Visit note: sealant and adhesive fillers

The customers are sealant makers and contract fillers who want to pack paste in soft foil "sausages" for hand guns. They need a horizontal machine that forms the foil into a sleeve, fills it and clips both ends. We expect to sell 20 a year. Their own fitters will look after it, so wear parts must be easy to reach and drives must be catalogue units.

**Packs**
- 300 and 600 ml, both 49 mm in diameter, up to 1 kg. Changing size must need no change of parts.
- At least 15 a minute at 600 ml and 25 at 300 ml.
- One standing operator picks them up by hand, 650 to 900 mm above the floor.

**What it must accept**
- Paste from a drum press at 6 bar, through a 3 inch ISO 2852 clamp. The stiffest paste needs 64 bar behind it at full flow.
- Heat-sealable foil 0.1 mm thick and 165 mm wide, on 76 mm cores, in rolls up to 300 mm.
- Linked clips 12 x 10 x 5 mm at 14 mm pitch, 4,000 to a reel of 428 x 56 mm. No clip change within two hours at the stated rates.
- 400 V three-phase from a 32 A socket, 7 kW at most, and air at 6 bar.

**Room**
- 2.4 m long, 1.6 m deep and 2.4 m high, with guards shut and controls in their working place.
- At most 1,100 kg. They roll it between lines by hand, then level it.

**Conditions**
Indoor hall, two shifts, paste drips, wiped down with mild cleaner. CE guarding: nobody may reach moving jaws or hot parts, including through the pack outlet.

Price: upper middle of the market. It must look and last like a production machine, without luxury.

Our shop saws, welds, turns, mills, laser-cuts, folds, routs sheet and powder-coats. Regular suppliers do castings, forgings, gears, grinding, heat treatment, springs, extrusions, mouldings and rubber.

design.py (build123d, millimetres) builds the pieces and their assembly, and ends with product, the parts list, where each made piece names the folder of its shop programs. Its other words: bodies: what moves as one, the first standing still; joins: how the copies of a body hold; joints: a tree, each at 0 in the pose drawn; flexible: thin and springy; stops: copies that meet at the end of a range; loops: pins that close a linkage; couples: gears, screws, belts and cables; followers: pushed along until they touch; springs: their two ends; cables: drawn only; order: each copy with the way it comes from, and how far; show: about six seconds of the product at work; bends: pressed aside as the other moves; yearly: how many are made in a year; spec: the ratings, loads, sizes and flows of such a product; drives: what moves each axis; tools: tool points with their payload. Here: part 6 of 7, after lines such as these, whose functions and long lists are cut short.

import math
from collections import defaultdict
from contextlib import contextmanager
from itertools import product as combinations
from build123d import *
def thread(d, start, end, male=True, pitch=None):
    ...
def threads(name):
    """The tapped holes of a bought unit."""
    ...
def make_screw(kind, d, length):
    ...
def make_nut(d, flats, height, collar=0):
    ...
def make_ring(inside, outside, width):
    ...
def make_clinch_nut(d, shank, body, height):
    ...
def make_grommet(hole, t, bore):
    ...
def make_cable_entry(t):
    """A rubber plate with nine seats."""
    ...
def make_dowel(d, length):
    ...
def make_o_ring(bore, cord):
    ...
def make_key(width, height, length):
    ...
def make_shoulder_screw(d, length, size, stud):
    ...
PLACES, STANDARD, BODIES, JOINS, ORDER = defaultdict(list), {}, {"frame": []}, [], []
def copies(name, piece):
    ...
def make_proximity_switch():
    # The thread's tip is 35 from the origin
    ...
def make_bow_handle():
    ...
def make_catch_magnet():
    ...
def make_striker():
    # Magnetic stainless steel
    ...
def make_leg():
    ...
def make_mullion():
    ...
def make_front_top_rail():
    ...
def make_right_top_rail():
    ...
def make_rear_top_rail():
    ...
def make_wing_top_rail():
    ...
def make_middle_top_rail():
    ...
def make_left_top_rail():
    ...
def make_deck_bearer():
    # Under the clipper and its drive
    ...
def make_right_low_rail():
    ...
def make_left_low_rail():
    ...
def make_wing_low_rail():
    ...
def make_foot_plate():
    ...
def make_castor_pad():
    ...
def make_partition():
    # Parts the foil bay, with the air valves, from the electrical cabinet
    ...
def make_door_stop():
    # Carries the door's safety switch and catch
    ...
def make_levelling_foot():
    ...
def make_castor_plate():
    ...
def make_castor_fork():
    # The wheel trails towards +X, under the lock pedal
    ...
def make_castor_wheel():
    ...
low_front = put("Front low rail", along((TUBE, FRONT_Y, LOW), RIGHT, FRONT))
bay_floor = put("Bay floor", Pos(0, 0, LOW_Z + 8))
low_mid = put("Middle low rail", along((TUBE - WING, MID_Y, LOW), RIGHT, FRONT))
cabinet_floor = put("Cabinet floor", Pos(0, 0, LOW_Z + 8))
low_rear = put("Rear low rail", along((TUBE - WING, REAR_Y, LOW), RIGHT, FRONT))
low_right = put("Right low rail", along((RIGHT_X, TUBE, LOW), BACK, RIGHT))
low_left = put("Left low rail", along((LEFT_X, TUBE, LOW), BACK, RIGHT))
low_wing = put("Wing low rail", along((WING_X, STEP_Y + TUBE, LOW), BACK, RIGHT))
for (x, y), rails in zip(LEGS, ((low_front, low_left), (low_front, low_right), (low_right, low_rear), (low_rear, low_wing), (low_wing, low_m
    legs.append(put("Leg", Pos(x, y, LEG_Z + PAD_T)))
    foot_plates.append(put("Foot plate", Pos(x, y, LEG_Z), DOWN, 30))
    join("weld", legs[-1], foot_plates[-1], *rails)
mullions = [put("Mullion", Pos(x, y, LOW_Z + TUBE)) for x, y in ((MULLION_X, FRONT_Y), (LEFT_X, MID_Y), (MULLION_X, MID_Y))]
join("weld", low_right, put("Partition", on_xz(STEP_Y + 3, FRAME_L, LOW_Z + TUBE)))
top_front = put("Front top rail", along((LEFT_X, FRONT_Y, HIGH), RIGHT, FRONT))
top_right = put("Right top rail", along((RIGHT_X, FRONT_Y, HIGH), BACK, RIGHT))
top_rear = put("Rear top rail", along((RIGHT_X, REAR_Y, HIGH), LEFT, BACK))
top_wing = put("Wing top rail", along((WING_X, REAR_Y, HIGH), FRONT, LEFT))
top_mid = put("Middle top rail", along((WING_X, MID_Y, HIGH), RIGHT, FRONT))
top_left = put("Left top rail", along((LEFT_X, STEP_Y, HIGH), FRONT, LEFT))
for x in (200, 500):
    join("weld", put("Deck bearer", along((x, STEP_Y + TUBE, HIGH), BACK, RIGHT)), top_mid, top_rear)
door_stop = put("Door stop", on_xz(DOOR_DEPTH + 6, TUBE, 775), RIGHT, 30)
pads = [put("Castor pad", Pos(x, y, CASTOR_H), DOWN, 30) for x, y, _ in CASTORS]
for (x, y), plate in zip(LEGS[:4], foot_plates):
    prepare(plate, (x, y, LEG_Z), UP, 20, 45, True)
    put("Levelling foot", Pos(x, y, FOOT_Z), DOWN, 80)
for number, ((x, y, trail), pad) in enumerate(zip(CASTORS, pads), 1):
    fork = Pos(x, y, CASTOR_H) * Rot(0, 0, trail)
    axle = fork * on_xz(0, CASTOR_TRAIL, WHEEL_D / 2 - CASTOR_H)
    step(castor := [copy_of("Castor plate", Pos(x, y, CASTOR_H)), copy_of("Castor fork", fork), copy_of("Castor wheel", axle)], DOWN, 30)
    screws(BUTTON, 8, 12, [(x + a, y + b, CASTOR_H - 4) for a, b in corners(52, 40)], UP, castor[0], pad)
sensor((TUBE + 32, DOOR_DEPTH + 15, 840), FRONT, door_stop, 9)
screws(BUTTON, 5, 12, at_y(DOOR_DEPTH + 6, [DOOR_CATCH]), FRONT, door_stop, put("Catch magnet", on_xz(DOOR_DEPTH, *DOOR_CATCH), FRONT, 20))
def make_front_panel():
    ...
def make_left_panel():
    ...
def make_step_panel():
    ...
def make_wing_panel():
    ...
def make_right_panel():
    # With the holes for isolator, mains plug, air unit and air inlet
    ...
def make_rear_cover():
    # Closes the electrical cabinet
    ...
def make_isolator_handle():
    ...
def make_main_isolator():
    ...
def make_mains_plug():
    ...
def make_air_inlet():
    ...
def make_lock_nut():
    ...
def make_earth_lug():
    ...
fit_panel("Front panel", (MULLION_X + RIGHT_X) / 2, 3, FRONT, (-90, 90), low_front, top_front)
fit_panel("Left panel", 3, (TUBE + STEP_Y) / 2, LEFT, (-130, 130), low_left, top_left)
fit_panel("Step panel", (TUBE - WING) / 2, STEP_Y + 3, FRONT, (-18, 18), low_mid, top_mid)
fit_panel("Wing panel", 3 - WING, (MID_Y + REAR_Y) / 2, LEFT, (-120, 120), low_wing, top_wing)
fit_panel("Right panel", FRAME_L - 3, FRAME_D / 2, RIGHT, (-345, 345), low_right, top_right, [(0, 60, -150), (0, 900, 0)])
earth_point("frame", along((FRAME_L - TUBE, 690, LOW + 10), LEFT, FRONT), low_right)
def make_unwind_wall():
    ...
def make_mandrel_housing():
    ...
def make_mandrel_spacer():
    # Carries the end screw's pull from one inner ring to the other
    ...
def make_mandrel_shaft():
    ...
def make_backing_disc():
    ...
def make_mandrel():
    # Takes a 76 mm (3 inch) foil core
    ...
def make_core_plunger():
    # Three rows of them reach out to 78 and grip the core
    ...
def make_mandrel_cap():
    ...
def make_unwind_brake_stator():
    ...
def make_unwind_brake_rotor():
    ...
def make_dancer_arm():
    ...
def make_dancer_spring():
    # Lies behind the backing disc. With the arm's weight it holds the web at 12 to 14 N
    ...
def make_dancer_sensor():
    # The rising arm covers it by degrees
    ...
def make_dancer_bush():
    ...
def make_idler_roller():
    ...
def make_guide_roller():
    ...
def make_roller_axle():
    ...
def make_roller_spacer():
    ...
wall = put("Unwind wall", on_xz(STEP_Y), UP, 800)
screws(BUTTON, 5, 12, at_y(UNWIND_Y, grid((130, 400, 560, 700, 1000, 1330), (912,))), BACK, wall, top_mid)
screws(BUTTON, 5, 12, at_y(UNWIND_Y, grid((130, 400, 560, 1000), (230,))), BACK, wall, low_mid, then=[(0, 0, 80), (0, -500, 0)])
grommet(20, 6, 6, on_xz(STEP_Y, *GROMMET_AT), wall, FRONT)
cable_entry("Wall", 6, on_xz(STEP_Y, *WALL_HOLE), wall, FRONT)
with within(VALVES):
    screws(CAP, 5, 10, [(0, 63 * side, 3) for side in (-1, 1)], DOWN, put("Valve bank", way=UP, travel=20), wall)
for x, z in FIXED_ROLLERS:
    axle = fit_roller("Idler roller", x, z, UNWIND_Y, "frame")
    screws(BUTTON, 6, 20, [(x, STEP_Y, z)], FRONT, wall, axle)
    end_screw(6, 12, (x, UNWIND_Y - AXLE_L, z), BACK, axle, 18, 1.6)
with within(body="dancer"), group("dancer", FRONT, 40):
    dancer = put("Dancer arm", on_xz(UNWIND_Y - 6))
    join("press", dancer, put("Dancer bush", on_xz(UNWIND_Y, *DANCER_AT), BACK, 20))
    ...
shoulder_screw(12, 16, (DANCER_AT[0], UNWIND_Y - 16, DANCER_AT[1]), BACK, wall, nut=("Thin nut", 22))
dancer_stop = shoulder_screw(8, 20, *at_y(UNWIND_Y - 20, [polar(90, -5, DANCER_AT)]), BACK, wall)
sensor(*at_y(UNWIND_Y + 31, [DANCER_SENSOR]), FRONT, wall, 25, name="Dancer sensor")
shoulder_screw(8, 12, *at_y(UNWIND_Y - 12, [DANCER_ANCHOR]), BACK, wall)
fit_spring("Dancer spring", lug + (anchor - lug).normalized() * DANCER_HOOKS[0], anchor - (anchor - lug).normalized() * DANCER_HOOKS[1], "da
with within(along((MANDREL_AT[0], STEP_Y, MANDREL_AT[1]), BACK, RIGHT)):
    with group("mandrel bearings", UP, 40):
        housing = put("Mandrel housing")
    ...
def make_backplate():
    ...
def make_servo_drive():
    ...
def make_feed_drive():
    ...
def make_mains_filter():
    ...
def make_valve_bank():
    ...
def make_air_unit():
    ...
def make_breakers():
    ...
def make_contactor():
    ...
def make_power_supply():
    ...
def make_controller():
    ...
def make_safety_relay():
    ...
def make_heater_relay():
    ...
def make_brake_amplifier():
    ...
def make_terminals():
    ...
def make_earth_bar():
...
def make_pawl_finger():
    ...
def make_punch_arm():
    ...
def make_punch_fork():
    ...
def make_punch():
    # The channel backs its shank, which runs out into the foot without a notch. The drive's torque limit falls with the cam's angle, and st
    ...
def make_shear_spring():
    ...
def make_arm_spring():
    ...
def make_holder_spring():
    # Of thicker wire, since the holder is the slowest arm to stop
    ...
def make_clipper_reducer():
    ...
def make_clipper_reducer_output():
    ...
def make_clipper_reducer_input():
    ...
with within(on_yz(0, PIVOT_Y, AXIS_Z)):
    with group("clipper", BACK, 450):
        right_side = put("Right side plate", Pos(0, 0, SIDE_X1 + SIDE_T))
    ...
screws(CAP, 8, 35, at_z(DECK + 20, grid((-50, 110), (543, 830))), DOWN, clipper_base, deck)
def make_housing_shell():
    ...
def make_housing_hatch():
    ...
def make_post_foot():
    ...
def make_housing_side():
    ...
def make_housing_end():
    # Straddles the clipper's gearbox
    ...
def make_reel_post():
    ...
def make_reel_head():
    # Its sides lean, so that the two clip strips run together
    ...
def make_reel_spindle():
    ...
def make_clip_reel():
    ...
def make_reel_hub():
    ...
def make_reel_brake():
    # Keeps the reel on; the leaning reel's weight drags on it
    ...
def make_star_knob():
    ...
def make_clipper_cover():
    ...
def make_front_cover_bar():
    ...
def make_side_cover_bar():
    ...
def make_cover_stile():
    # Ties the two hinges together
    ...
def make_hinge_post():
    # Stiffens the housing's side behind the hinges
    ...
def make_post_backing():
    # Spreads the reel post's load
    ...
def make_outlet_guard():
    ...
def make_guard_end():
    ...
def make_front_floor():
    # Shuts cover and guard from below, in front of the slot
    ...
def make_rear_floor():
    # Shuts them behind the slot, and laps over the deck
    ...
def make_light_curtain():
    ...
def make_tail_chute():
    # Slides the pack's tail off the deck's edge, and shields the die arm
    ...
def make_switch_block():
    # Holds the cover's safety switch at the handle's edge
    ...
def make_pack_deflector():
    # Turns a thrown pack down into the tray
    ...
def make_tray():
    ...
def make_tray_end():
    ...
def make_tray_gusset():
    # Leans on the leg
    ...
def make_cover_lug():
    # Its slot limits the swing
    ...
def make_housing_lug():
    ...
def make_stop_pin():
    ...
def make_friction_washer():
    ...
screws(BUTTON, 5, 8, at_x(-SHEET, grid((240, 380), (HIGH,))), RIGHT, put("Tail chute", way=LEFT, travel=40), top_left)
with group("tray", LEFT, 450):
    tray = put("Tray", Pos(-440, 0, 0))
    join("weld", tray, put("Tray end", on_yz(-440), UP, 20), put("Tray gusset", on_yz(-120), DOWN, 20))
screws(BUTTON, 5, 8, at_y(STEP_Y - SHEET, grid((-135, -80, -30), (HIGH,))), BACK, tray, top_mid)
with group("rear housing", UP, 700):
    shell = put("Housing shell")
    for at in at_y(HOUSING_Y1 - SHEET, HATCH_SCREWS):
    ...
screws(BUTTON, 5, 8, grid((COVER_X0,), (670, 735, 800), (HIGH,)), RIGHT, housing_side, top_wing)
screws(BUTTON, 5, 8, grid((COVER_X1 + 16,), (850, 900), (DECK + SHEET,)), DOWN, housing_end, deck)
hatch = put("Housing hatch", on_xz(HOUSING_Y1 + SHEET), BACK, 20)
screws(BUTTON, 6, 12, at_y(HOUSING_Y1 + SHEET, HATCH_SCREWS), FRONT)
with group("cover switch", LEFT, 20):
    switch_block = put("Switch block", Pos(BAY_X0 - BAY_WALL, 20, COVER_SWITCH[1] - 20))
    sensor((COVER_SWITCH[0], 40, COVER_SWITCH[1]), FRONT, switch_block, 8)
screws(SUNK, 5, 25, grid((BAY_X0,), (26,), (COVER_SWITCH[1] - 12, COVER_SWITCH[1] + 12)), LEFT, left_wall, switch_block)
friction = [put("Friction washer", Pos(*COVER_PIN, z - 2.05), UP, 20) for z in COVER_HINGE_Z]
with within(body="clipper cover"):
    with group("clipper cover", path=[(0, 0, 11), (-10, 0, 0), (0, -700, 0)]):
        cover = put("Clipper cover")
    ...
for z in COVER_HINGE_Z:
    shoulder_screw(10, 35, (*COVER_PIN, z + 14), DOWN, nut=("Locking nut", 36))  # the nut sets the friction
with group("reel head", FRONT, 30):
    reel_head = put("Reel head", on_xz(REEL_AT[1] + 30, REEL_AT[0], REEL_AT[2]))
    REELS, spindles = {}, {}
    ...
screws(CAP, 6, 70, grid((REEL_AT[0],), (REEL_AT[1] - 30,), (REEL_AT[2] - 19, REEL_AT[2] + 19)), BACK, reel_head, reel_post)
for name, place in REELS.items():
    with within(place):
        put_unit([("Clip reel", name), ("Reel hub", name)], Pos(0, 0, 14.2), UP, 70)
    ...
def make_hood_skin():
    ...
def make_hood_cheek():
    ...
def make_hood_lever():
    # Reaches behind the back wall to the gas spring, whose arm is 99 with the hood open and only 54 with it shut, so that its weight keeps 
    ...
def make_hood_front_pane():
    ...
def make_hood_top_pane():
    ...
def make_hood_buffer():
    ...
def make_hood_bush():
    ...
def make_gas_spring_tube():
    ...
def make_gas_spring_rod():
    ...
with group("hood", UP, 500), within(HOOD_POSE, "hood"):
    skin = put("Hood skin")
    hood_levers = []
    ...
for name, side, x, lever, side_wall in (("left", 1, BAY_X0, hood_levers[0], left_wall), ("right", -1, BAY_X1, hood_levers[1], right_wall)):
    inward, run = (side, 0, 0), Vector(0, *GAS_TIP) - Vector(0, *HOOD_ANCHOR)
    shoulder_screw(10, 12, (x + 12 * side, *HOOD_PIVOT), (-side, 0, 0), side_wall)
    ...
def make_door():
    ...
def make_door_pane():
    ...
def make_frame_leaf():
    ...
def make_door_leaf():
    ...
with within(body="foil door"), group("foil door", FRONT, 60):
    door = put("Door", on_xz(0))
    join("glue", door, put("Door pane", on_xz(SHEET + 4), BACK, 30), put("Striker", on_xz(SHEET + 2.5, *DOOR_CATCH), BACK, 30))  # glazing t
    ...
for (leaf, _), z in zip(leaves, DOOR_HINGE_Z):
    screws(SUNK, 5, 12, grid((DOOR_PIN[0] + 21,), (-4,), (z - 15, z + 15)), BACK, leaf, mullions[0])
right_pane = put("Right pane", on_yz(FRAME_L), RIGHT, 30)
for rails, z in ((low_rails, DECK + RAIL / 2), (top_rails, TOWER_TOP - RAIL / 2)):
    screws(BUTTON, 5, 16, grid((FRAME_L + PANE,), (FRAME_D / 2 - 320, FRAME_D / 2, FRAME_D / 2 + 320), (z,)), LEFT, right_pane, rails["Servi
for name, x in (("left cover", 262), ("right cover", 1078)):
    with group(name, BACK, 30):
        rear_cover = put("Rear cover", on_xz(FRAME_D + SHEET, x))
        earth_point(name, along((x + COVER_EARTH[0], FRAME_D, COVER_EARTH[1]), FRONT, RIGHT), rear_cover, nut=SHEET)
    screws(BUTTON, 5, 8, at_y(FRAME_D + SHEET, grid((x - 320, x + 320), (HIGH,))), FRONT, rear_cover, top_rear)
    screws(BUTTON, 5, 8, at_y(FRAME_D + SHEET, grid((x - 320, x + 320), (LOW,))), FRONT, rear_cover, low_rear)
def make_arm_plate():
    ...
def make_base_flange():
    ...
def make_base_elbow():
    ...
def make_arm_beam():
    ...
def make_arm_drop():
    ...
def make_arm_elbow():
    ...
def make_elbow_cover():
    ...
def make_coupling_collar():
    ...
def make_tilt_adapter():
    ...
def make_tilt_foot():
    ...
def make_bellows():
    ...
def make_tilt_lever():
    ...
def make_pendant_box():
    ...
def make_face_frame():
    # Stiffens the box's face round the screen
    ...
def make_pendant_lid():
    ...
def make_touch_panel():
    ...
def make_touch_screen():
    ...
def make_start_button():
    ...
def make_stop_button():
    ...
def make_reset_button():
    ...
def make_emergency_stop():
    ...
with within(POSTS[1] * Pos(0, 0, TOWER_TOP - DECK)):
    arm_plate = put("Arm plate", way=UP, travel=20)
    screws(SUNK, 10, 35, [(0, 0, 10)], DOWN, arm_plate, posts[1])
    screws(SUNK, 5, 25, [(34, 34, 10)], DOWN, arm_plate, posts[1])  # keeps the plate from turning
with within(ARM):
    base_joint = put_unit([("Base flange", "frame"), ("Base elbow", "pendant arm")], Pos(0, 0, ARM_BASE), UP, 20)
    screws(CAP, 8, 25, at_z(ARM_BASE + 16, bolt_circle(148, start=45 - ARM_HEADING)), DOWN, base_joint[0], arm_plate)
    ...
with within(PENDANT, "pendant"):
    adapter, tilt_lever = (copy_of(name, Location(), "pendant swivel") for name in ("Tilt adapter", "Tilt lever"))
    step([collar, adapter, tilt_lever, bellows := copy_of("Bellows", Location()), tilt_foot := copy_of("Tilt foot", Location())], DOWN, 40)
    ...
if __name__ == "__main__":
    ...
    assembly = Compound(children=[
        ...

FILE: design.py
        PLACES["Right low rail"][0] * make_right_low_rail(),  # Right low rail-1
        PLACES["Left low rail"][0] * make_left_low_rail(),  # Left low rail-1
        PLACES["Wing low rail"][0] * make_wing_low_rail(),  # Wing low rail-1
        *copies("Leg", make_leg()),  # Leg
        *copies("Foot plate", make_foot_plate()),  # Foot plate
        *copies("Mullion", make_mullion()),  # Mullion
        PLACES["Partition"][0] * make_partition(),  # Partition-1
        PLACES["Front top rail"][0] * make_front_top_rail(),  # Front top rail-1
        PLACES["Right top rail"][0] * make_right_top_rail(),  # Right top rail-1
        PLACES["Rear top rail"][0] * make_rear_top_rail(),  # Rear top rail-1
        PLACES["Wing top rail"][0] * make_wing_top_rail(),  # Wing top rail-1
        PLACES["Middle top rail"][0] * make_middle_top_rail(),  # Middle top rail-1
        PLACES["Left top rail"][0] * make_left_top_rail(),  # Left top rail-1
        *copies("Deck bearer", make_deck_bearer()),  # Deck bearer

        PLACES["Door stop"][0] * make_door_stop(),  # Door stop-1
        *copies("Castor pad", make_castor_pad()),  # Castor pad
        *copies("Levelling foot", make_levelling_foot()),  # Levelling foot
        *copies("Castor plate", make_castor_plate()),  # Castor plate
        *copies("Castor fork", make_castor_fork()),  # Castor fork
        *copies("Castor wheel", make_castor_wheel()),  # Castor wheel
        *copies("Button screw M8x12", make_screw("Button screw", 8, 12)),  # Button screw M8x12
        *copies("Proximity switch", make_proximity_switch()),  # Proximity switch
        *copies("Thin nut M12", make_nut(12, 18, 6)),  # Thin nut M12
        *copies("Catch magnet", make_catch_magnet()),  # Catch magnet
        *copies("Button screw M5x12", make_screw("Button screw", 5, 12)),  # Button screw M5x12
        PLACES["Front panel"][0] * make_front_panel(),  # Front panel-1
        *copies("Button screw M5x8", make_screw("Button screw", 5, 8)),  # Button screw M5x8
        PLACES["Left panel"][0] * make_left_panel(),  # Left panel-1
        PLACES["Step panel"][0] * make_step_panel(),  # Step panel-1
        PLACES["Wing panel"][0] * make_wing_panel(),  # Wing panel-1
        PLACES["Right panel"][0] * make_right_panel(),  # Right panel-1
        PLACES["Mains plug"][0] * make_mains_plug(),  # Mains plug-1
        *copies("Button screw M5x16", make_screw("Button screw", 5, 16)),  # Button screw M5x16
        *copies("Nut M5", make_nut(5, 8, 4.7)),  # Nut M5
        PLACES["Isolator handle"][0] * make_isolator_handle(),  # Isolator handle-1
        PLACES["Main isolator"][0] * make_main_isolator(),  # Main isolator-1
        *copies("Button screw M4x20", make_screw("Button screw", 4, 20)),  # Button screw M4x20
        PLACES["Air unit"][0] * make_air_unit(),  # Air unit-1
        PLACES["Air inlet"][0] * make_air_inlet(),  # Air inlet-1
        PLACES["Lock nut"][0] * make_lock_nut(),  # Lock nut-1
        *copies("Earth lug", make_earth_lug()),  # Earth lug
        *copies("Toothed washer M5", make_ring(5.3, 10, 0.6)),  # Toothed washer M5
        *copies("Cap screw M5x10", make_screw("Cap screw", 5, 10)),  # Cap screw M5x10
        PLACES["Unwind wall"][0] * make_unwind_wall(),  # Unwind wall-1
        PLACES["Grommet 20"][0] * make_grommet(20, 6, 6),  # Grommet 20-1
        PLACES["Wall entry"][0] * make_cable_entry(6),  # Wall entry-1
        PLACES["Valve bank"][0] * make_valve_bank(),  # Valve bank-1
        *copies("Roller axle", make_roller_axle()),  # Roller axle
        *copies("Idler roller", make_idler_roller()),  # Idler roller
        *copies("Bearing 6901 inner ring", make_ring(12, 15.8, 6)),  # Bearing 6901 inner ring
        *copies("Bearing 6901 outer ring", make_ring(16.0, 24, 6)),  # Bearing 6901 outer ring
        *copies("Roller spacer", make_roller_spacer()),  # Roller spacer
        *copies("Button screw M6x20", make_screw("Button screw", 6, 20)),  # Button screw M6x20
        *copies("Washer 6x18", make_ring(6.6, 18, 1.6)),  # Washer 6x18
        *copies("Button screw M6x12", make_screw("Button screw", 6, 12)),  # Button screw M6x12
        PLACES["Dancer arm"][0] * make_dancer_arm(),  # Dancer arm-1
        PLACES["Dancer bush"][0] * make_dancer_bush(),  # Dancer bush-1
        *copies("Countersunk screw M6x20", make_screw("Countersunk screw", 6, 20)),  # Countersunk screw M6x20
        PLACES["Shoulder screw 12x16"][0] * make_shoulder_screw(12, 16, 10, 14),  # Shoulder screw 12x16-1
        PLACES["Thin nut M10"][0] * make_nut(10, 16, 5),  # Thin nut M10-1
        *copies("Shoulder screw 8x20", make_shoulder_screw(8, 20, 6, 9)),  # Shoulder screw 8x20
        PLACES["Dancer sensor"][0] * make_dancer_sensor(),  # Dancer sensor-1
        *copies("Shoulder screw 8x12", make_shoulder_screw(8, 12, 6, 9)),  # Shoulder screw 8x12
        PLACES["Dancer spring"][0] * make_dancer_spring(),  # Dancer spring-1
        PLACES["Mandrel housing"][0] * make_mandrel_housing(),  # Mandrel housing-1
        *copies("Bearing 6005 inner ring", make_ring(25, 32, 12)),  # Bearing 6005 inner ring
        *copies("Bearing 6005 outer ring", make_ring(32.2, 47, 12)),  # Bearing 6005 outer ring
        PLACES["Mandrel spacer"][0] * make_mandrel_spacer(),  # Mandrel spacer-1
        PLACES["Mandrel shaft"][0] * make_mandrel_shaft(),  # Mandrel shaft-1
        PLACES["Key 8x32"][0] * make_key(8, 7, 32),  # Key 8x32-1
        PLACES["Unwind brake stator"][0] * make_unwind_brake_stator(),  # Unwind brake stator-1
        PLACES["Unwind brake rotor"][0] * make_unwind_brake_rotor(),  # Unwind brake rotor-1
        *copies("Cap screw M6x70", make_screw("Cap screw", 6, 70)),  # Cap screw M6x70
        *copies("Washer 8x36", make_ring(9, 36, 3)),  # Washer 8x36
        *copies("Button screw M8x16", make_screw("Button screw", 8, 16)),  # Button screw M8x16
        PLACES["Backing disc"][0] * make_backing_disc(),  # Backing disc-1
        PLACES["Mandrel"][0] * make_mandrel(),  # Mandrel-1
        PLACES["Mandrel cap"][0] * make_mandrel_cap(),  # Mandrel cap-1
        *copies("Cap screw M6x140", make_screw("Cap screw", 6, 140)),  # Cap screw M6x140
        *copies("Core plunger", make_core_plunger()),  # Core plunger
        PLACES["Backplate"][0] * make_backplate(),  # Backplate-1
        *copies("Servo drive", make_servo_drive()),  # Servo drive
        PLACES["Feed drive"][0] * make_feed_drive(),  # Feed drive-1
        PLACES["Mains filter"][0] * make_mains_filter(),  # Mains filter-1
        PLACES["Earth bar"][0] * make_earth_bar(),  # Earth bar-1
        *copies("Cap screw M5x20", make_screw("Cap screw", 5, 20)),  # Cap screw M5x20
        PLACES["Mounting rail"][0] * make_mounting_rail(),  # Mounting rail-1
        PLACES["Terminals"][0] * make_terminals(),  # Terminals-1
        PLACES["Breakers"][0] * make_breakers(),  # Breakers-1
        *copies("Contactor", make_contactor()),  # Contactor
        PLACES["Power supply"][0] * make_power_supply(),  # Power supply-1
        PLACES["Safety relay"][0] * make_safety_relay(),  # Safety relay-1
        PLACES["Controller"][0] * make_controller(),  # Controller-1
        PLACES["Heater relay"][0] * make_heater_relay(),  # Heater relay-1
        PLACES["Brake amplifier"][0] * make_brake_amplifier(),  # Brake amplifier-1
        PLACES["Deck"][0] * make_deck(),  # Deck-1
        PLACES["Left wall"][0] * make_left_wall(),  # Left wall-1
        PLACES["Right wall"][0] * make_right_wall(),  # Right wall-1
        *copies("Tower post", make_tower_post()),  # Tower post
        *copies("Countersunk screw M10x35", make_screw("Countersunk screw", 10, 35)),  # Countersunk screw M10x35
        *copies("Deck entry", make_cable_entry(8)),  # Deck entry
        *copies("Countersunk screw M5x25", make_screw("Countersunk screw", 5, 25)),  # Countersunk screw M5x25
        PLACES["Back wall"][0] * make_back_wall(),  # Back wall-1
        PLACES["Grommet 44"][0] * make_grommet(44, 2, 36),  # Grommet 44-1
        PLACES["Dosing base"][0] * make_dosing_base(),  # Dosing base-1
        PLACES["Valve pedestal"][0] * make_valve_pedestal(),  # Valve pedestal-1
        PLACES["Valve block"][0] * make_valve_block(),  # Valve block-1
        *copies("Cap screw M10x140", make_screw("Cap screw", 10, 140)),  # Cap screw M10x140
        PLACES["Valve plug"][0] * make_valve_plug(),  # Valve plug-1
        *copies("O-ring 71x3", make_o_ring(71, 3)),  # O-ring 71x3
        *copies("Valve cover", make_valve_cover()),  # Valve cover
        *copies("Cap screw M8x25", make_screw("Cap screw", 8, 25)),  # Cap screw M8x25
        PLACES["Key 6x25"][0] * make_key(6, 6, 25),  # Key 6x25-1
        PLACES["Valve actuator"][0] * make_valve_actuator(),  # Valve actuator-1
        PLACES["Valve actuator hub"][0] * make_valve_actuator_hub(),  # Valve actuator hub-1
        *copies("Cap screw M8x100", make_screw("Cap screw", 8, 100)),  # Cap screw M8x100
        *copies("O-ring 40x3", make_o_ring(40, 3)),  # O-ring 40x3
        PLACES["Port cover"][0] * make_port_cover(),  # Port cover-1
        PLACES["Pressure sensor"][0] * make_pressure_sensor(),  # Pressure sensor-1
        PLACES["Dosing cylinder"][0] * make_dosing_cylinder(),  # Dosing cylinder-1
        PLACES["O-ring 91x3"][0] * make_o_ring(91, 3),  # O-ring 91x3-1
        *copies("Tie column", make_tie_column()),  # Tie column
        *copies("Countersunk screw M12x50", make_screw("Countersunk screw", 12, 50)),  # Countersunk screw M12x50
        PLACES["Middle plate"][0] * make_middle_plate(),  # Middle plate-1
        *copies("Guide column", make_guide_column()),  # Guide column
        PLACES["Switch bar"][0] * make_switch_bar(),  # Switch bar-1
        *copies("Cap screw M6x40", make_screw("Cap screw", 6, 40)),  # Cap screw M6x40
        *copies("Stop collar", make_stop_collar()),  # Stop collar
        PLACES["Piston"][0] * make_piston(),  # Piston-1
        *copies("O-ring 71x5", make_o_ring(71, 5)),  # O-ring 71x5
        PLACES["Guide ring"][0] * make_guide_ring(),  # Guide ring-1
        PLACES["Ram"][0] * make_ram(),  # Ram-1
        *copies("Cap screw M10x45", make_screw("Cap screw", 10, 45)),  # Cap screw M10x45
        PLACES["Crosshead"][0] * make_crosshead(),  # Crosshead-1
        *copies("Guide bush", make_guide_bush()),  # Guide bush
        PLACES["Ball nut"][0] * make_ball_nut(),  # Ball nut-1
        PLACES["Ball screw"][0] * make_ball_screw(),  # Ball screw-1
        PLACES["Thrust housing"][0] * make_thrust_housing(),  # Thrust housing-1
        *copies("Bearing 7307 inner ring", make_ring(35, 52, 21)),  # Bearing 7307 inner ring
        *copies("Bearing 7307 outer ring", make_ring(52.2, 80, 21)),  # Bearing 7307 outer ring
        PLACES["Gear spacer"][0] * make_gear_spacer(),  # Gear spacer-1
        *copies("Key 10x40", make_key(10, 8, 40)),  # Key 10x40
        PLACES["Head plate"][0] * make_head_plate(),  # Head plate-1
        *copies("Countersunk screw M8x40", make_screw("Countersunk screw", 8, 40)),  # Countersunk screw M8x40
        *copies("Servo stator", make_servo_stator()),  # Servo stator
        *copies("Servo rotor", make_servo_rotor()),  # Servo rotor
        PLACES["Motor pinion"][0] * make_motor_pinion(),  # Motor pinion-1
        PLACES["Screw gear"][0] * make_screw_gear(),  # Screw gear-1
        *copies("Washer 12x46", make_ring(13.5, 46, 5)),  # Washer 12x46
        *copies("End screw", make_end_screw()),  # End screw
        *copies("Gear case", make_gear_case()),  # Gear case
        PLACES["Gear lid"][0] * make_gear_lid(),  # Gear lid-1
        *copies("Cap screw M8x35", make_screw("Cap screw", 8, 35)),  # Cap screw M8x35
        *copies("Short rail", make_short_rail()),  # Short rail
        PLACES["Front pane"][0] * make_front_pane(),  # Front pane-1
        *copies("Service rail", make_service_rail()),  # Service rail
        PLACES["Rear pane"][0] * make_rear_pane(),  # Rear pane-1
        *copies("Long rail", make_long_rail()),  # Long rail
        PLACES["Left pane"][0] * make_left_pane(),  # Left pane-1
        PLACES["Inlet pipe"][0] * make_inlet_pipe(),  # Inlet pipe-1
        PLACES["Inlet flange"][0] * make_inlet_flange(),  # Inlet flange-1
        PLACES["Inlet ferrule"][0] * make_inlet_ferrule(),  # Inlet ferrule-1
        PLACES["Bursting disc"][0] * make_bursting_disc(),  # Bursting disc-1
        PLACES["Roof pane"][0] * make_roof_pane(),  # Roof pane-1
        *copies("Post cap", make_post_cap()),  # Post cap
        PLACES["Front bracket"][0] * make_front_bracket(),  # Front bracket-1
        *copies("Guide roller", make_guide_roller()),  # Guide roller
        PLACES["Rear bracket"][0] * make_rear_bracket(),  # Rear bracket-1
        *copies("Clinch nut M6", make_clinch_nut(6, 8.7, 11, 4)),  # Clinch nut M6
        *copies("Cap screw M6x16", make_screw("Cap screw", 6, 16)),  # Cap screw M6x16
        PLACES["Former rest"][0] * make_former_rest(),  # Former rest-1
        *copies("Cap screw M8x50", make_screw("Cap screw", 8, 50)),  # Cap screw M8x50
        PLACES["Feed pipe"][0] * make_feed_pipe(),  # Feed pipe-1
        PLACES["Tube socket"][0] * make_tube_socket(),  # Tube socket-1
        PLACES["Feed spigot"][0] * make_feed_spigot(),  # Feed spigot-1
        PLACES["O-ring 35x3"][0] * make_o_ring(35, 3),  # O-ring 35x3-1
        *copies("Nut M10", make_nut(10, 16, 8.4)),  # Nut M10
        PLACES["O-ring 47x3"][0] * make_o_ring(47, 3),  # O-ring 47x3-1
        PLACES["Filling tube"][0] * make_filling_tube(),  # Filling tube-1
        PLACES["Tube flange"][0] * make_tube_flange(),  # Tube flange-1
        PLACES["Hexagon plate"][0] * make_hexagon_plate(),  # Hexagon plate-1
        *copies("Former rod", make_former_rod()),  # Former rod
        PLACES["Forming shoulder"][0] * make_forming_shoulder(),  # Forming shoulder-1
        PLACES["Former yoke"][0] * make_former_yoke(),  # Former yoke-1
        PLACES["Sizing ring"][0] * make_sizing_ring(),  # Sizing ring-1
        PLACES["Former latch"][0] * make_former_latch(),  # Former latch-1
        PLACES["Latch screw"][0] * make_latch_screw(),  # Latch screw-1
        PLACES["Seam strip"][0] * make_seam_strip(),  # Seam strip-1
        PLACES["Window plate"][0] * make_window_plate(),  # Window plate-1
        PLACES["Brake housing"][0] * make_brake_housing(),  # Brake housing-1
        PLACES["Brake ring"][0] * make_brake_ring(),  # Brake ring-1
        PLACES["Brake gland"][0] * make_brake_gland(),  # Brake gland-1
        *copies("Cap screw M4x16", make_screw("Cap screw", 4, 16)),  # Cap screw M4x16
        PLACES["Entry bar"][0] * make_entry_bar(),  # Entry bar-1
        *copies("Entry cheek", make_entry_cheek()),  # Entry cheek
        *copies("Clamp lever", make_clamp_lever()),  # Clamp lever
        PLACES["Sealer base"][0] * make_sealer_base(),  # Sealer base-1
        *copies("Sealer post", make_sealer_post()),  # Sealer post
        PLACES["Sealer plate"][0] * make_sealer_plate(),  # Sealer plate-1
        PLACES["Grommet 22"][0] * make_grommet(22, 12, 16),  # Grommet 22-1
        *copies("Wheel housing", make_wheel_housing()),  # Wheel housing
        *copies("Bearing spacer", make_bearing_spacer()),  # Bearing spacer
        *copies("Set screw M5x10", make_screw("Set screw", 5, 10)),  # Set screw M5x10
        *copies("Bearing 6001 inner ring", make_ring(12, 17.1, 8)),  # Bearing 6001 inner ring
        *copies("Bearing 6001 outer ring", make_ring(17.3, 28, 8)),  # Bearing 6001 outer ring
        *copies("Wheel shaft", make_wheel_shaft()),  # Wheel shaft
        *copies("Band wheel", make_band_wheel()),  # Band wheel
        *copies("Set screw M5x25", make_screw("Set screw", 5, 25)),  # Set screw M5x25
        *copies("Wheel collar", make_wheel_collar()),  # Wheel collar
        *copies("Set screw M4x6", make_screw("Set screw", 4, 6)),  # Set screw M4x6
        PLACES["Feed reducer"][0] * make_feed_reducer(),  # Feed reducer-1
        PLACES["Feed reducer output"][0] * make_feed_reducer_output(),  # Feed reducer output-1
        PLACES["Feed reducer input"][0] * make_feed_reducer_input(),  # Feed reducer input-1
        PLACES["Feed stator"][0] * make_feed_stator(),  # Feed stator-1
        PLACES["Feed rotor"][0] * make_feed_rotor(),  # Feed rotor-1
        PLACES["Heater slide"][0] * make_heater_slide(),  # Heater slide-1
        PLACES["Heater table"][0] * make_heater_table(),  # Heater table-1
        PLACES["Tension slide"][0] * make_tension_slide(),  # Tension slide-1
        PLACES["Tension table"][0] * make_tension_table(),  # Tension table-1
        PLACES["Slide shield"][0] * make_slide_shield(),  # Slide shield-1
        *copies("Button screw M4x8", make_screw("Button screw", 4, 8)),  # Button screw M4x8
        PLACES["Heater arm"][0] * make_heater_arm(),  # Heater arm-1
        PLACES["Heater shoe"][0] * make_heater_shoe(),  # Heater shoe-1
        PLACES["Cartridge heater"][0] * make_cartridge_heater(),  # Cartridge heater-1
        PLACES["Heat barrier"][0] * make_heat_barrier(),  # Heat barrier-1
        PLACES["Heater clamp"][0] * make_heater_clamp(),  # Heater clamp-1
        PLACES["Tension shoe"][0] * make_tension_shoe(),  # Tension shoe-1
        *copies("Cap screw M4x55", make_screw("Cap screw", 4, 55)),  # Cap screw M4x55
        PLACES["Sealing band"][0] * make_sealing_band(),  # Sealing band-1
        PLACES["Right side plate"][0] * make_right_side_plate(),  # Right side plate-1
        PLACES["Clipper reducer"][0] * make_clipper_reducer(),  # Clipper reducer-1
        PLACES["Clipper reducer output"][0] * make_clipper_reducer_output(),  # Clipper reducer output-1
        PLACES["Clipper reducer input"][0] * make_clipper_reducer_input(),  # Clipper reducer input-1
        PLACES["Camshaft"][0] * make_camshaft(),  # Camshaft-1
        *copies("Bearing 6207 inner ring", make_ring(35, 49, 17)),  # Bearing 6207 inner ring
        *copies("Bearing 6207 outer ring", make_ring(49.2, 72, 17)),  # Bearing 6207 outer ring
        PLACES["Key 10x200"][0] * make_key(10, 8, 200),  # Key 10x200-1
        PLACES["Pivot shaft"][0] * make_pivot_shaft(),  # Pivot shaft-1
        *copies("Grease screw", make_grease_screw()),  # Grease screw
        *copies("Cam spacer 8.5", make_cam_spacer_8_5()),  # Cam spacer 8.5
        *copies("Pivot ring", make_pivot_ring()),  # Pivot ring
        *copies("Shear cam", make_shear_cam()),  # Shear cam
        *copies("Cam spacer 28", make_cam_spacer_28()),  # Cam spacer 28
        *copies("Shear lever", make_shear_lever()),  # Shear lever
        *copies("Arm hub 28", make_arm_hub_28()),  # Arm hub 28
        *copies("Needle bearing 12", make_needle_bearing_12()),  # Needle bearing 12
        *copies("Shim 12x18", make_ring(12, 18, 1.5)),  # Shim 12x18
        *copies("Bearing 6201 inner ring", make_ring(12, 18.4, 10)),  # Bearing 6201 inner ring
        *copies("Bearing 6201 outer ring", make_ring(18.6, 32, 10)),  # Bearing 6201 outer ring
        *copies("Roller stud", make_roller_stud()),  # Roller stud
        *copies("Shear shim", make_shear_shim()),  # Shear shim
        *copies("Shear spacer", make_shear_spacer()),  # Shear spacer
        *copies("Button screw M8x30", make_screw("Button screw", 8, 30)),  # Button screw M8x30
        *copies("Shear blade", make_shear_blade()),  # Shear blade
        *copies("Thrust washer", make_thrust_washer()),  # Thrust washer
        *copies("Button screw M8x25", make_screw("Button screw", 8, 25)),  # Button screw M8x25
        PLACES["Cam spacer 13"][0] * make_cam_spacer_13(),  # Cam spacer 13-1
        PLACES["Holder cam"][0] * make_holder_cam(),  # Holder cam-1

        PLACES["Cam spacer 29.5"][0] * make_cam_spacer_29_5(),  # Cam spacer 29.5-1
        PLACES["Holder arm"][0] * make_holder_arm(),  # Holder arm-1
        *copies("Shoulder screw 8x8", make_shoulder_screw(8, 8, 6, 9)),  # Shoulder screw 8x8
        PLACES["Holder block"][0] * make_holder_block(),  # Holder block-1
        *copies("Guide cover", make_guide_cover()),  # Guide cover
        PLACES["Right clip guide"][0] * make_right_clip_guide(),  # Right clip guide-1
        PLACES["Guide spacer"][0] * make_guide_spacer(),  # Guide spacer-1
        PLACES["Left clip guide"][0] * make_left_clip_guide(),  # Left clip guide-1
        *copies("Cap screw M5x65", make_screw("Cap screw", 5, 65)),  # Cap screw M5x65
        *copies("Cap screw M4x35", make_screw("Cap screw", 4, 35)),  # Cap screw M4x35
        *copies("Nut M4", make_nut(4, 7, 3.2)),  # Nut M4
        *copies("Clip pawl", make_clip_pawl()),  # Clip pawl
        PLACES["Punch arm"][0] * make_punch_arm(),  # Punch arm-1
        PLACES["Arm hub 45"][0] * make_arm_hub_45(),  # Arm hub 45-1
        PLACES["Punch fork"][0] * make_punch_fork(),  # Punch fork-1
        *copies("Needle bearing 20", make_needle_bearing_20()),  # Needle bearing 20
        *copies("Track roller", make_track_roller()),  # Track roller
        *copies("Roller pin", make_roller_pin()),  # Roller pin
        PLACES["Punch cam"][0] * make_punch_cam(),  # Punch cam-1
        PLACES["Cam spacer 34"][0] * make_cam_spacer_34(),  # Cam spacer 34-1
        *copies("Punch", make_punch()),  # Punch
        *copies("Locking nut M6", make_nut(6, 10, 5.2, 1.8)),  # Locking nut M6
        PLACES["Die arm"][0] * make_die_arm(),  # Die arm-1
        PLACES["Arm hub 74"][0] * make_arm_hub_74(),  # Arm hub 74-1
        PLACES["Die pad"][0] * make_die_pad(),  # Die pad-1
        PLACES["Die fork"][0] * make_die_fork(),  # Die fork-1
        PLACES["Die cam"][0] * make_die_cam(),  # Die cam-1
        *copies("Dowel", make_dowel(6, 24)),  # Dowel
        PLACES["Die shim"][0] * make_die_shim(),  # Die shim-1
        PLACES["Die seat"][0] * make_die_seat(),  # Die seat-1
        *copies("Die", make_die()),  # Die
        *copies("Cap screw M6x30", make_screw("Cap screw", 6, 30)),  # Cap screw M6x30
        PLACES["Knife bracket"][0] * make_knife_bracket(),  # Knife bracket-1
        PLACES["Knife bush"][0] * make_knife_bush(),  # Knife bush-1
        PLACES["Knife cylinder"][0] * make_knife_cylinder(),  # Knife cylinder-1
        PLACES["Knife rod"][0] * make_knife_rod(),  # Knife rod-1
        PLACES["Knife carrier"][0] * make_knife_carrier(),  # Knife carrier-1
        PLACES["Knife guide"][0] * make_knife_guide(),  # Knife guide-1
        PLACES["Knife"][0] * make_knife(),  # Knife-1
        PLACES["Cam spacer 39"][0] * make_cam_spacer_39(),  # Cam spacer 39-1
        PLACES["Shaft link"][0] * make_shaft_link(),  # Shaft link-1
        PLACES["Link bearing"][0] * make_link_bearing(),  # Link bearing-1
        PLACES["Link bearing ring"][0] * make_link_bearing_ring(),  # Link bearing ring-1
        PLACES["Grease nipple"][0] * make_grease_nipple(),  # Grease nipple-1
        PLACES["Key 10x63"][0] * make_key(10, 8, 63),  # Key 10x63-1
        *copies("Spreader cylinder", make_spreader_cylinder()),  # Spreader cylinder
        *copies("Spreader yoke", make_spreader_yoke()),  # Spreader yoke
        PLACES["Left side plate"][0] * make_left_side_plate(),  # Left side plate-1
        *copies("Tie bar", make_tie_bar()),  # Tie bar
        *copies("Pawl finger", make_pawl_finger()),  # Pawl finger
        *copies("Feed pawl", make_feed_pawl()),  # Feed pawl
        *copies("Button screw M3x6", make_screw("Button screw", 3, 6)),  # Button screw M3x6
        *copies("Shear spring", make_shear_spring()),  # Shear spring
        PLACES["Holder spring"][0] * make_holder_spring(),  # Holder spring-1
        *copies("Arm spring", make_arm_spring()),  # Arm spring
        PLACES["Clipper base"][0] * make_clipper_base(),  # Clipper base-1
        PLACES["Tail chute"][0] * make_tail_chute(),  # Tail chute-1
        PLACES["Tray"][0] * make_tray(),  # Tray-1
        PLACES["Tray end"][0] * make_tray_end(),  # Tray end-1
        PLACES["Tray gusset"][0] * make_tray_gusset(),  # Tray gusset-1
        PLACES["Housing shell"][0] * make_housing_shell(),  # Housing shell-1
        PLACES["Housing side"][0] * make_housing_side(),  # Housing side-1
        PLACES["Housing end"][0] * make_housing_end(),  # Housing end-1
        PLACES["Hinge post"][0] * make_hinge_post(),  # Hinge post-1
        *copies("Housing lug", make_housing_lug()),  # Housing lug
        *copies("Stop pin", make_stop_pin()),  # Stop pin
        *copies("Button screw M6x25", make_screw("Button screw", 6, 25)),  # Button screw M6x25
        PLACES["Post foot"][0] * make_post_foot(),  # Post foot-1
        PLACES["Post backing"][0] * make_post_backing(),  # Post backing-1
        PLACES["Reel post"][0] * make_reel_post(),  # Reel post-1
        PLACES["Housing hatch"][0] * make_housing_hatch(),  # Housing hatch-1
        PLACES["Switch block"][0] * make_switch_block(),  # Switch block-1
        *copies("Friction washer", make_friction_washer()),  # Friction washer
        PLACES["Clipper cover"][0] * make_clipper_cover(),  # Clipper cover-1
        PLACES["Outlet guard"][0] * make_outlet_guard(),  # Outlet guard-1
        PLACES["Guard end"][0] * make_guard_end(),  # Guard end-1
        PLACES["Pack deflector"][0] * make_pack_deflector(),  # Pack deflector-1
        *copies("Washer M6", make_ring(6.4, 12, 1.6)),  # Washer M6
        *copies("Nut M6", make_nut(6, 10, 5.2)),  # Nut M6
        PLACES["Front floor"][0] * make_front_floor(),  # Front floor-1
        *copies("Clinch nut M4", make_clinch_nut(4, 5.4, 7.9, 2)),  # Clinch nut M4
        PLACES["Rear floor"][0] * make_rear_floor(),  # Rear floor-1
        *copies("Striker", make_striker()),  # Striker
        PLACES["Side cover bar"][0] * make_side_cover_bar(),  # Side cover bar-1
        PLACES["Cover stile"][0] * make_cover_stile(),  # Cover stile-1
        PLACES["Front cover bar"][0] * make_front_cover_bar(),  # Front cover bar-1
        *copies("Cover lug", make_cover_lug()),  # Cover lug
        *copies("Bow handle", make_bow_handle()),  # Bow handle
        PLACES["Grommet 16"][0] * make_grommet(16, 2, 11),  # Grommet 16-1
        *copies("Light curtain", make_light_curtain()),  # Light curtain
        *copies("Shoulder screw 10x35", make_shoulder_screw(10, 35, 8, 12)),  # Shoulder screw 10x35
        *copies("Locking nut M8", make_nut(8, 13, 6.8, 2.4)),  # Locking nut M8
        PLACES["Reel head"][0] * make_reel_head(),  # Reel head-1
        *copies("Set screw M8x30", make_screw("Set screw", 8, 30)),  # Set screw M8x30
        *copies("Reel spindle", make_reel_spindle()),  # Reel spindle
        *copies("Clip reel", make_clip_reel()),  # Clip reel
        *copies("Reel hub", make_reel_hub()),  # Reel hub
        *copies("Reel brake", make_reel_brake()),  # Reel brake
        *copies("Star knob", make_star_knob()),  # Star knob
        PLACES["Hood skin"][0] * make_hood_skin(),  # Hood skin-1
        *copies("Hood lever", make_hood_lever()),  # Hood lever
        *copies("Hood cheek", make_hood_cheek()),  # Hood cheek
        *copies("Hood bush", make_hood_bush()),  # Hood bush
        PLACES["Hood front pane"][0] * make_hood_front_pane(),  # Hood front pane-1
        PLACES["Hood top pane"][0] * make_hood_top_pane(),  # Hood top pane-1
        *copies("Hood buffer", make_hood_buffer()),  # Hood buffer
        *copies("Shoulder screw 10x12", make_shoulder_screw(10, 12, 8, 12)),  # Shoulder screw 10x12
        *copies("Gas spring tube", make_gas_spring_tube()),  # Gas spring tube
        *copies("Gas spring rod", make_gas_spring_rod()),  # Gas spring rod
        PLACES["Door"][0] * make_door(),  # Door-1
        PLACES["Door pane"][0] * make_door_pane(),  # Door pane-1
        *copies("Frame leaf", make_frame_leaf()),  # Frame leaf
        *copies("Door leaf", make_door_leaf()),  # Door leaf
        *copies("Countersunk screw M5x12", make_screw("Countersunk screw", 5, 12)),  # Countersunk screw M5x12
        PLACES["Right pane"][0] * make_right_pane(),  # Right pane-1
        *copies("Rear cover", make_rear_cover()),  # Rear cover
        PLACES["Arm plate"][0] * make_arm_plate(),  # Arm plate-1
        PLACES["Base flange"][0] * make_base_flange(),  # Base flange-1
        PLACES["Base elbow"][0] * make_base_elbow(),  # Base elbow-1
        PLACES["Arm beam"][0] * make_arm_beam(),  # Arm beam-1
        PLACES["Arm elbow"][0] * make_arm_elbow(),  # Arm elbow-1
        PLACES["Elbow cover"][0] * make_elbow_cover(),  # Elbow cover-1
        PLACES["Arm drop"][0] * make_arm_drop(),  # Arm drop-1
        PLACES["Coupling collar"][0] * make_coupling_collar(),  # Coupling collar-1
        PLACES["Tilt adapter"][0] * make_tilt_adapter(),  # Tilt adapter-1
        PLACES["Tilt lever"][0] * make_tilt_lever(),  # Tilt lever-1
        PLACES["Bellows"][0] * make_bellows(),  # Bellows-1
        PLACES["Tilt foot"][0] * make_tilt_foot(),  # Tilt foot-1
        PLACES["Pendant box"][0] * make_pendant_box(),  # Pendant box-1
        PLACES["Face frame"][0] * make_face_frame(),  # Face frame-1
        PLACES["Touch panel"][0] * make_touch_panel(),  # Touch panel-1
        PLACES["Touch screen"][0] * make_touch_screen(),  # Touch screen-1
        PLACES["Start button"][0] * make_start_button(),  # Start button-1
        PLACES["Stop button"][0] * make_stop_button(),  # Stop button-1
        PLACES["Reset button"][0] * make_reset_button(),  # Reset button-1
        PLACES["Emergency stop"][0] * make_emergency_stop(),  # Emergency stop-1
        PLACES["Pendant lid"][0] * make_pendant_lid(),  # Pendant lid-1
    ])

product = {
    "name": "Automatic foil packing machine",
    "yearly": 20,
    "pieces": {
        "Proximity switch": {"bought": "inductive safety switch M12, 24 V, OSSD, 4 mm on all metals", "finish": "#c9a227 plastic", "grams": 30, "threads": [thread(12, (0, 0, 0), (0, 0, -35), pitch=1)]},
        "Bow handle": {"bought": "stainless bow handle 200 x 45, M6", "finish": "stainless steel", "grams": 310, "threads": threads("Bow handle")},
        "Catch magnet": {"bought": "deep pot magnet 16 x 20, M5, 70 N across a gap of 0.5", "finish": "zinc steel", "grams": 30, "threads": threads("Catch magnet")},
        "Striker": {"folder": "striker", "material": "stainless steel 430", "finish": "stainless steel"},
        "Leg": {"folder": "leg", "material": "mild steel S235", "finish": "#5c5c5e paint"},
        "Mullion": {"folder": "mullion", "material": "mild steel S235", "finish": "#5c5c5e paint"},
        "Front top rail": {"folder": "front_top_rail", "material": "mild steel S235", "finish": "#5c5c5e paint"},
        "Right top rail": {"folder": "right_top_rail", "material": "mild steel S235", "finish": "#5c5c5e paint"},
        "Rear top rail": {"folder": "rear_top_rail", "material": "mild steel S235", "finish": "#5c5c5e paint"},
        "Wing top rail": {"folder": "wing_top_rail", "material": "mild steel S235", "finish": "#5c5c5e paint"},
        "Middle top rail": {"folder": "middle_top_rail", "material": "mild steel S235", "finish": "#5c5c5e paint"},
        "Left top rail": {"folder": "left_top_rail", "material": "mild steel S235", "finish": "#5c5c5e paint"},
        "Deck bearer": {"folder": "deck_bearer", "material": "mild steel S235", "finish": "#5c5c5e paint"},
        "Front low rail": {"folder": "front_low_rail", "material": "mild steel S235", "finish": "#5c5c5e paint"},
        "Middle low rail": {"folder": "middle_low_rail", "material": "mild steel S235", "finish": "#5c5c5e paint"},
        "Rear low rail": {"folder": "rear_low_rail", "material": "mild steel S235", "finish": "#5c5c5e paint"},
        "Right low rail": {"folder": "right_low_rail", "material": "mild steel S235", "finish": "#5c5c5e paint"},
        "Left low rail": {"folder": "left_low_rail", "material": "mild steel S235", "finish": "#5c5c5e paint"},
        "Wing low rail": {"folder": "wing_low_rail", "material": "mild steel S235", "finish": "#5c5c5e paint"},
        "Foot plate": {"folder": "foot_plate", "material": "mild steel S235", "finish": "#5c5c5e paint"},
        "Castor pad": {"folder": "castor_pad", "material": "mild steel S235", "finish": "#5c5c5e paint"},
        "Bay floor": {"folder": "bay_floor", "material": "mild steel S235", "finish": "#5c5c5e paint"},
        "Cabinet floor": {"folder": "cabinet_floor", "material": "mild steel S235", "finish": "#5c5c5e paint"},
        "Partition": {"folder": "partition", "material": "mild steel S235", "finish": "#5c5c5e paint"},
        "Door stop": {"folder": "door_stop", "material": "mild steel S235", "finish": "#5c5c5e paint"},
        "Levelling foot": {"bought": "swivel levelling foot 130, M20 x 150", "finish": "chrome", "grams": 1570, "threads": [thread(20, (0, 0, 60), (0, 0, 200))]},
        "Castor plate": {"bought": "swivel castor 150 with total lock, 550 kg", "finish": "zinc steel", "grams": 450},
        "Castor fork": {"bought": "swivel castor 150 with total lock, 550 kg", "finish": "zinc steel", "grams": 1100},
        "Castor wheel": {"bought": "swivel castor 150 with total lock, 550 kg", "finish": "#f2f2f0 plastic", "grams": 450},
        "Front panel": {"folder": "front_panel", "material": "steel DC01", "finish": "#dcdcdc paint"},
        "Left panel": {"folder": "left_panel", "material": "steel DC01", "finish": "#dcdcdc paint"},
        "Step panel": {"folder": "step_panel", "material": "steel DC01", "finish": "#dcdcdc paint"},
        "Wing panel": {"folder": "wing_panel", "material": "steel DC01", "finish": "#dcdcdc paint"},
        "Right panel": {"folder": "right_panel", "material": "steel DC01", "finish": "#dcdcdc paint"},
        "Rear cover": {"folder": "rear_cover", "material": "steel DC01", "finish": "#dcdcdc paint"},
        "Isolator handle": {"bought": "main switch 3-pole 400 V 32 A for panels, lockable, holes 48 x 48", "finish": "#c0281e plastic", "grams": 70},
        "Main isolator": {"bought": "main switch 3-pole 400 V 32 A for panels, lockable, holes 48 x 48", "finish": "#55585c plastic", "grams": 180, "threads": threads("Main isolator")},
        "Mains plug": {"bought": "panel inlet plug IEC 60309, 5-pole 400 V 32 A", "finish": "#c0281e plastic", "grams": 220},
        "Air inlet": {"bought": "bulkhead air coupling M25 x 1.5, for 12 mm tube", "finish": "brass", "grams": 150, "threads": [thread(25, (0, 0, 0), (0, 0, -12), pitch=1.5)]},
        "Lock nut": {"bought": "lock nut M25 x 1.5", "finish": "brass", "grams": 12, "threads": [thread(25, (0, 0, 0), (0, 0, 4), False, 1.5)]},
        "Earth lug": {"bought": "earth ring lug M5, 4 mm2", "finish": "brass", "grams": 4},
        "Unwind wall": {"folder": "unwind_wall", "material": "mild steel S235", "finish": "#38393b paint"},
        "Mandrel housing": {"folder": "mandrel_housing", "material": "aluminium 6061-T6", "finish": "aluminium"},
        "Mandrel spacer": {"folder": "mandrel_spacer", "material": "steel C45", "finish": "blackened steel"},
        "Mandrel shaft": {"folder": "mandrel_shaft", "material": "steel C45", "finish": "nickel steel"},
        "Backing disc": {"folder": "backing_disc", "material": "aluminium 6061-T6", "finish": "aluminium"},
        "Mandrel": {"folder": "mandrel", "material": "stainless steel 304", "finish": "stainless steel"},
        "Core plunger": {"bought": "spring plunger M6 x 14 with round nose, 1.5 travel, 30 N", "finish": "stainless steel", "grams": 2, "threads": [thread(6, (0, 0, 0), (0, 0, -14))]},
        "Mandrel cap": {"folder": "mandrel_cap", "material": "aluminium 6061-T6", "finish": "aluminium"},
        "Unwind brake stator": {"bought": "magnetic powder brake 24 V 0.5 A, 3 Nm, hollow shaft 25", "finish": "#2a4f8f paint", "grams": 2000},
        "Unwind brake rotor": {"bought": "magnetic powder brake 24 V 0.5 A, 3 Nm, hollow shaft 25", "finish": "steel", "grams": 300},
        "Dancer arm": {"folder": "dancer_arm", "material": "aluminium 6061-T6", "finish": "aluminium"},
        "Dancer spring": {"folder": "dancer_spring", "material": "stainless steel 304", "finish": "stainless steel"},
        "Dancer sensor": {"bought": "analogue inductive sensor M12, 24 V, 0 to 10 V over 6 mm", "finish": "#c9a227 plastic", "grams": 30, "threads": [thread(12, (0, 0, 0), (0, 0, -35), pitch=1)]},
        "Dancer bush": {"folder": "dancer_bush", "material": "phosphor bronze", "finish": "bronze"},
        "Idler roller": {"folder": "idler_roller", "material": "aluminium 6061-T6", "finish": "aluminium"},
        "Guide roller": {"folder": "guide_roller", "material": "aluminium 6061-T6", "finish": "aluminium"},
        "Roller axle": {"folder": "roller_axle", "material": "hardened shaft steel", "finish": "steel"},
        "Roller spacer": {"bought": "spacer ring 12.1 x 15.5 x 4.6", "finish": "stainless steel", "grams": 3},
        "Backplate": {"folder": "backplate", "material": "mild steel S235", "finish": "zinc steel"},
        "Servo drive": {"bought": "servo drive 400 V 3 kW, 25 A peak, with STO and brake output", "finish": "#2b2d30 plastic", "grams": 2900},
        "Feed drive": {"bought": "servo drive 230 V 400 W, 8 A peak, with STO and input fuse", "finish": "#2b2d30 plastic", "grams": 1000},
        "Mains filter": {"bought": "EMC filter 3 x 400 V 32 A", "finish": "aluminium", "grams": 1200},
        "Valve bank": {"bought": "valve terminal 24 V, IP65, 5 x 5/2 valves, with soft-start dump valve, pressure switch and silencers", "finish": "#9aa0a6 plastic", "grams": 1800},
        "Air unit": {"bought": "filter regulator G1/2, 6 bar, with lockable shut-off, gauge and drain", "finish": "#3b6ea5 plastic", "grams": 900},
        "Breakers": {"bought": "circuit breakers 3 x C20 and C4 on a busbar of 8 ways, 400 V, rail clip", "finish": "#e8e8e4 plastic", "grams": 1000},
        "Contactor": {"bought": "safety contactor 400 V 25 A, coil 24 V, rail clip", "finish": "#55585c plastic", "grams": 420},
        "Power supply": {"bought": "power supply 230 V to 24 V 10 A, short-circuit proof, rail clip", "finish": "aluminium", "grams": 900},
        "Controller": {"bought": "PLC 24 V with 24 inputs, 16 outputs, 2 analogue inputs, 1 analogue output, thermocouple input and EtherCAT, rail clip", "finish": "#4a5560 plastic", "grams": 700},
        "Safety relay": {"bought": "programmable safety relay 24 V, 6 two-channel inputs, 6 safe outputs, manual reset, rail clip", "finish": "#e6c200 plastic", "grams": 250},
        "Heater relay": {"bought": "solid-state relay 230 V 10 A with 4 A fuse, input 24 V, rail clip", "finish": "#202020 plastic", "grams": 200},
        "Brake amplifier": {"bought": "current amplifier for powder brakes 24 V, 0 to 10 V in, 0 to 1 A out, rail clip", "finish": "#4a5560 plastic", "grams": 150},
        "Terminals": {"bought": "terminal strip 400 V 32 A with earth terminals, rail clip", "finish": "#8d9296 plastic", "grams": 400},
        "Earth bar": {"bought": "earth terminal bar, 8 x 16 mm2, 120 long", "finish": "brass", "grams": 150},
        "Mounting rail": {"bought": "top-hat rail EN 60715 35 x 7.5, 750 long", "finish": "zinc steel", "grams": 245},
        "Deck": {"folder": "deck", "material": "stainless steel 304", "finish": "stainless steel"},
        "Left wall": {"folder": "left_wall", "material": "aluminium 6061-T6", "finish": "aluminium"},
        "Right wall": {"folder": "right_wall", "material": "aluminium 6061-T6", "finish": "aluminium"},
        "Back wall": {"folder": "back_wall", "material": "stainless steel 304", "finish": "stainless steel"},
        "Tower post": {"folder": "tower_post", "material": "aluminium 6063-T6", "finish": "aluminium"},
        "Short rail": {"folder": "short_rail", "material": "aluminium 6063-T6", "finish": "aluminium"},
        "Long rail": {"folder": "long_rail", "material": "aluminium 6063-T6", "finish": "aluminium"},
        "Service rail": {"folder": "service_rail", "material": "aluminium 6063-T6", "finish": "aluminium"},
        "Front pane": {"folder": "front_pane", "material": "PC", "finish": "clear"},
        "Rear pane": {"folder": "rear_pane", "material": "PC", "finish": "clear"},
        "Right pane": {"folder": "right_pane", "material": "PC", "finish": "clear"},
        "Left pane": {"folder": "left_pane", "material": "PC", "finish": "clear"},
        "Roof pane": {"folder": "roof_pane", "material": "PC", "finish": "clear"},
        "Post cap": {"bought": "profile end cap 80 x 80", "finish": "#d8dadc plastic", "grams": 30},
        "Dosing base": {"folder": "dosing_base", "material": "structural steel S355", "finish": "nickel steel"},
        "Valve pedestal": {"folder": "valve_pedestal", "material": "stainless steel 304", "finish": "stainless steel"},
        "Valve block": {"folder": "valve_block", "material": "stainless steel 316", "finish": "stainless steel"},
        "Valve plug": {"folder": "valve_plug", "material": "stainless steel 420", "finish": "stainless steel"},
        "Valve cover": {"folder": "valve_cover", "material": "stainless steel 304", "finish": "stainless steel"},
        "Port cover": {"folder": "port_cover", "material": "stainless steel 316", "finish": "stainless steel"},
        "Pressure sensor": {"bought": "pressure transmitter 100 bar, 24 V, flush diaphragm, M20 x 1.5 with sealing ring", "finish": "stainless steel", "grams": 220, "material": "stainless steel 316", "threads": [thread(20, (0, 0, 0), (0, 0, -12), pitch=1.5)]},
        "Bursting disc": {"bought": "bursting disc plug 16 bar, M10 x 1 with sealing ring", "finish": "stainless steel", "grams": 30, "material": "stainless steel 316", "threads": [thread(10, (0, 0, 0), (0, 0, -10), pitch=1)]},
        "Inlet flange": {"folder": "inlet_flange", "material": "stainless steel 316", "finish": "stainless steel"},
        "Inlet pipe": {"folder": "inlet_pipe", "material": "stainless steel 316", "finish": "stainless steel"},
        "Inlet ferrule": {"folder": "inlet_ferrule", "material": "stainless steel 316", "finish": "stainless steel"},
        "Valve actuator": {"bought": "pneumatic double-vane actuator 90 deg, 60 Nm at 6 bar, with end switches", "finish": "aluminium", "grams": 2600},
        "Valve actuator hub": {"bought": "pneumatic double-vane actuator 90 deg, 60 Nm at 6 bar, with end switches", "finish": "steel", "grams": 200},
        "Dosing cylinder": {"folder": "dosing_cylinder", "material": "stainless steel 316", "finish": "stainless steel"},
        "Tie column": {"folder": "tie_column", "material": "steel C45", "finish": "blackened steel"},
        "Middle plate": {"folder": "middle_plate", "material": "structural steel S355", "finish": "nickel steel"},
        "Guide column": {"folder": "guide_column", "material": "hardened shaft steel", "finish": "steel"},
        "Piston": {"folder": "piston", "material": "stainless steel 316", "finish": "stainless steel"},

        "Guide ring": {"bought": "PTFE bronze guide tape 9.7 x 2.5, 240 long", "finish": "#7a5a35 plastic", "grams": 18, "material": "PTFE"},
        "Ram": {"folder": "ram", "material": "steel C45", "finish": "nickel steel"},
        "Crosshead": {"folder": "crosshead", "material": "structural steel S355", "finish": "nickel steel"},
        "Guide bush": {"bought": "bronze bush 30 x 36 x 15", "finish": "bronze", "grams": 40},
        "Stop collar": {"bought": "clamp collar 30 x 45 x 13", "finish": "blackened steel", "grams": 90},
        "Ball nut": {"bought": "ball screw 50 x 10 with flanged nut and machined end", "finish": "steel", "grams": 2300},
        "Ball screw": {"bought": "ball screw 50 x 10 with flanged nut and machined end", "finish": "steel", "grams": 6200, "threads": threads("Ball screw")},
        "Thrust housing": {"folder": "thrust_housing", "material": "structural steel S355", "finish": "nickel steel"},
        "Head plate": {"folder": "head_plate", "material": "structural steel S355", "finish": "#38393b paint"},
        "Gear spacer": {"folder": "gear_spacer", "material": "steel C45", "finish": "steel"},
        "Screw gear": {"folder": "screw_gear", "material": "case-hardening steel 16MnCr5", "finish": "steel"},
        "Motor pinion": {"folder": "motor_pinion", "material": "case-hardening steel 16MnCr5", "finish": "steel"},
        "Gear case": {"folder": "gear_case", "material": "aluminium 6061-T6", "finish": "aluminium"},
        "Gear lid": {"folder": "gear_lid", "material": "aluminium 6061-T6", "finish": "aluminium"},
        "Servo stator": {"bought": "AC servo motor 130, 400 V 3 kW, 14.3 Nm, 2000 rpm, with 24 V brake and absolute encoder", "finish": "#1c1d1f paint", "grams": 11500},
        "Servo rotor": {"bought": "AC servo motor 130, 400 V 3 kW, 14.3 Nm, 2000 rpm, with 24 V brake and absolute encoder", "finish": "steel", "grams": 4500, "threads": threads("Servo rotor")},
        "Switch bar": {"folder": "switch_bar", "material": "aluminium 6061-T6", "finish": "aluminium"},
        "Front bracket": {"folder": "front_bracket", "material": "stainless steel 304", "finish": "stainless steel"},
        "Rear bracket": {"folder": "rear_bracket", "material": "stainless steel 304", "finish": "stainless steel"},
        "Entry cheek": {"folder": "entry_cheek", "material": "stainless steel 304", "finish": "stainless steel"},
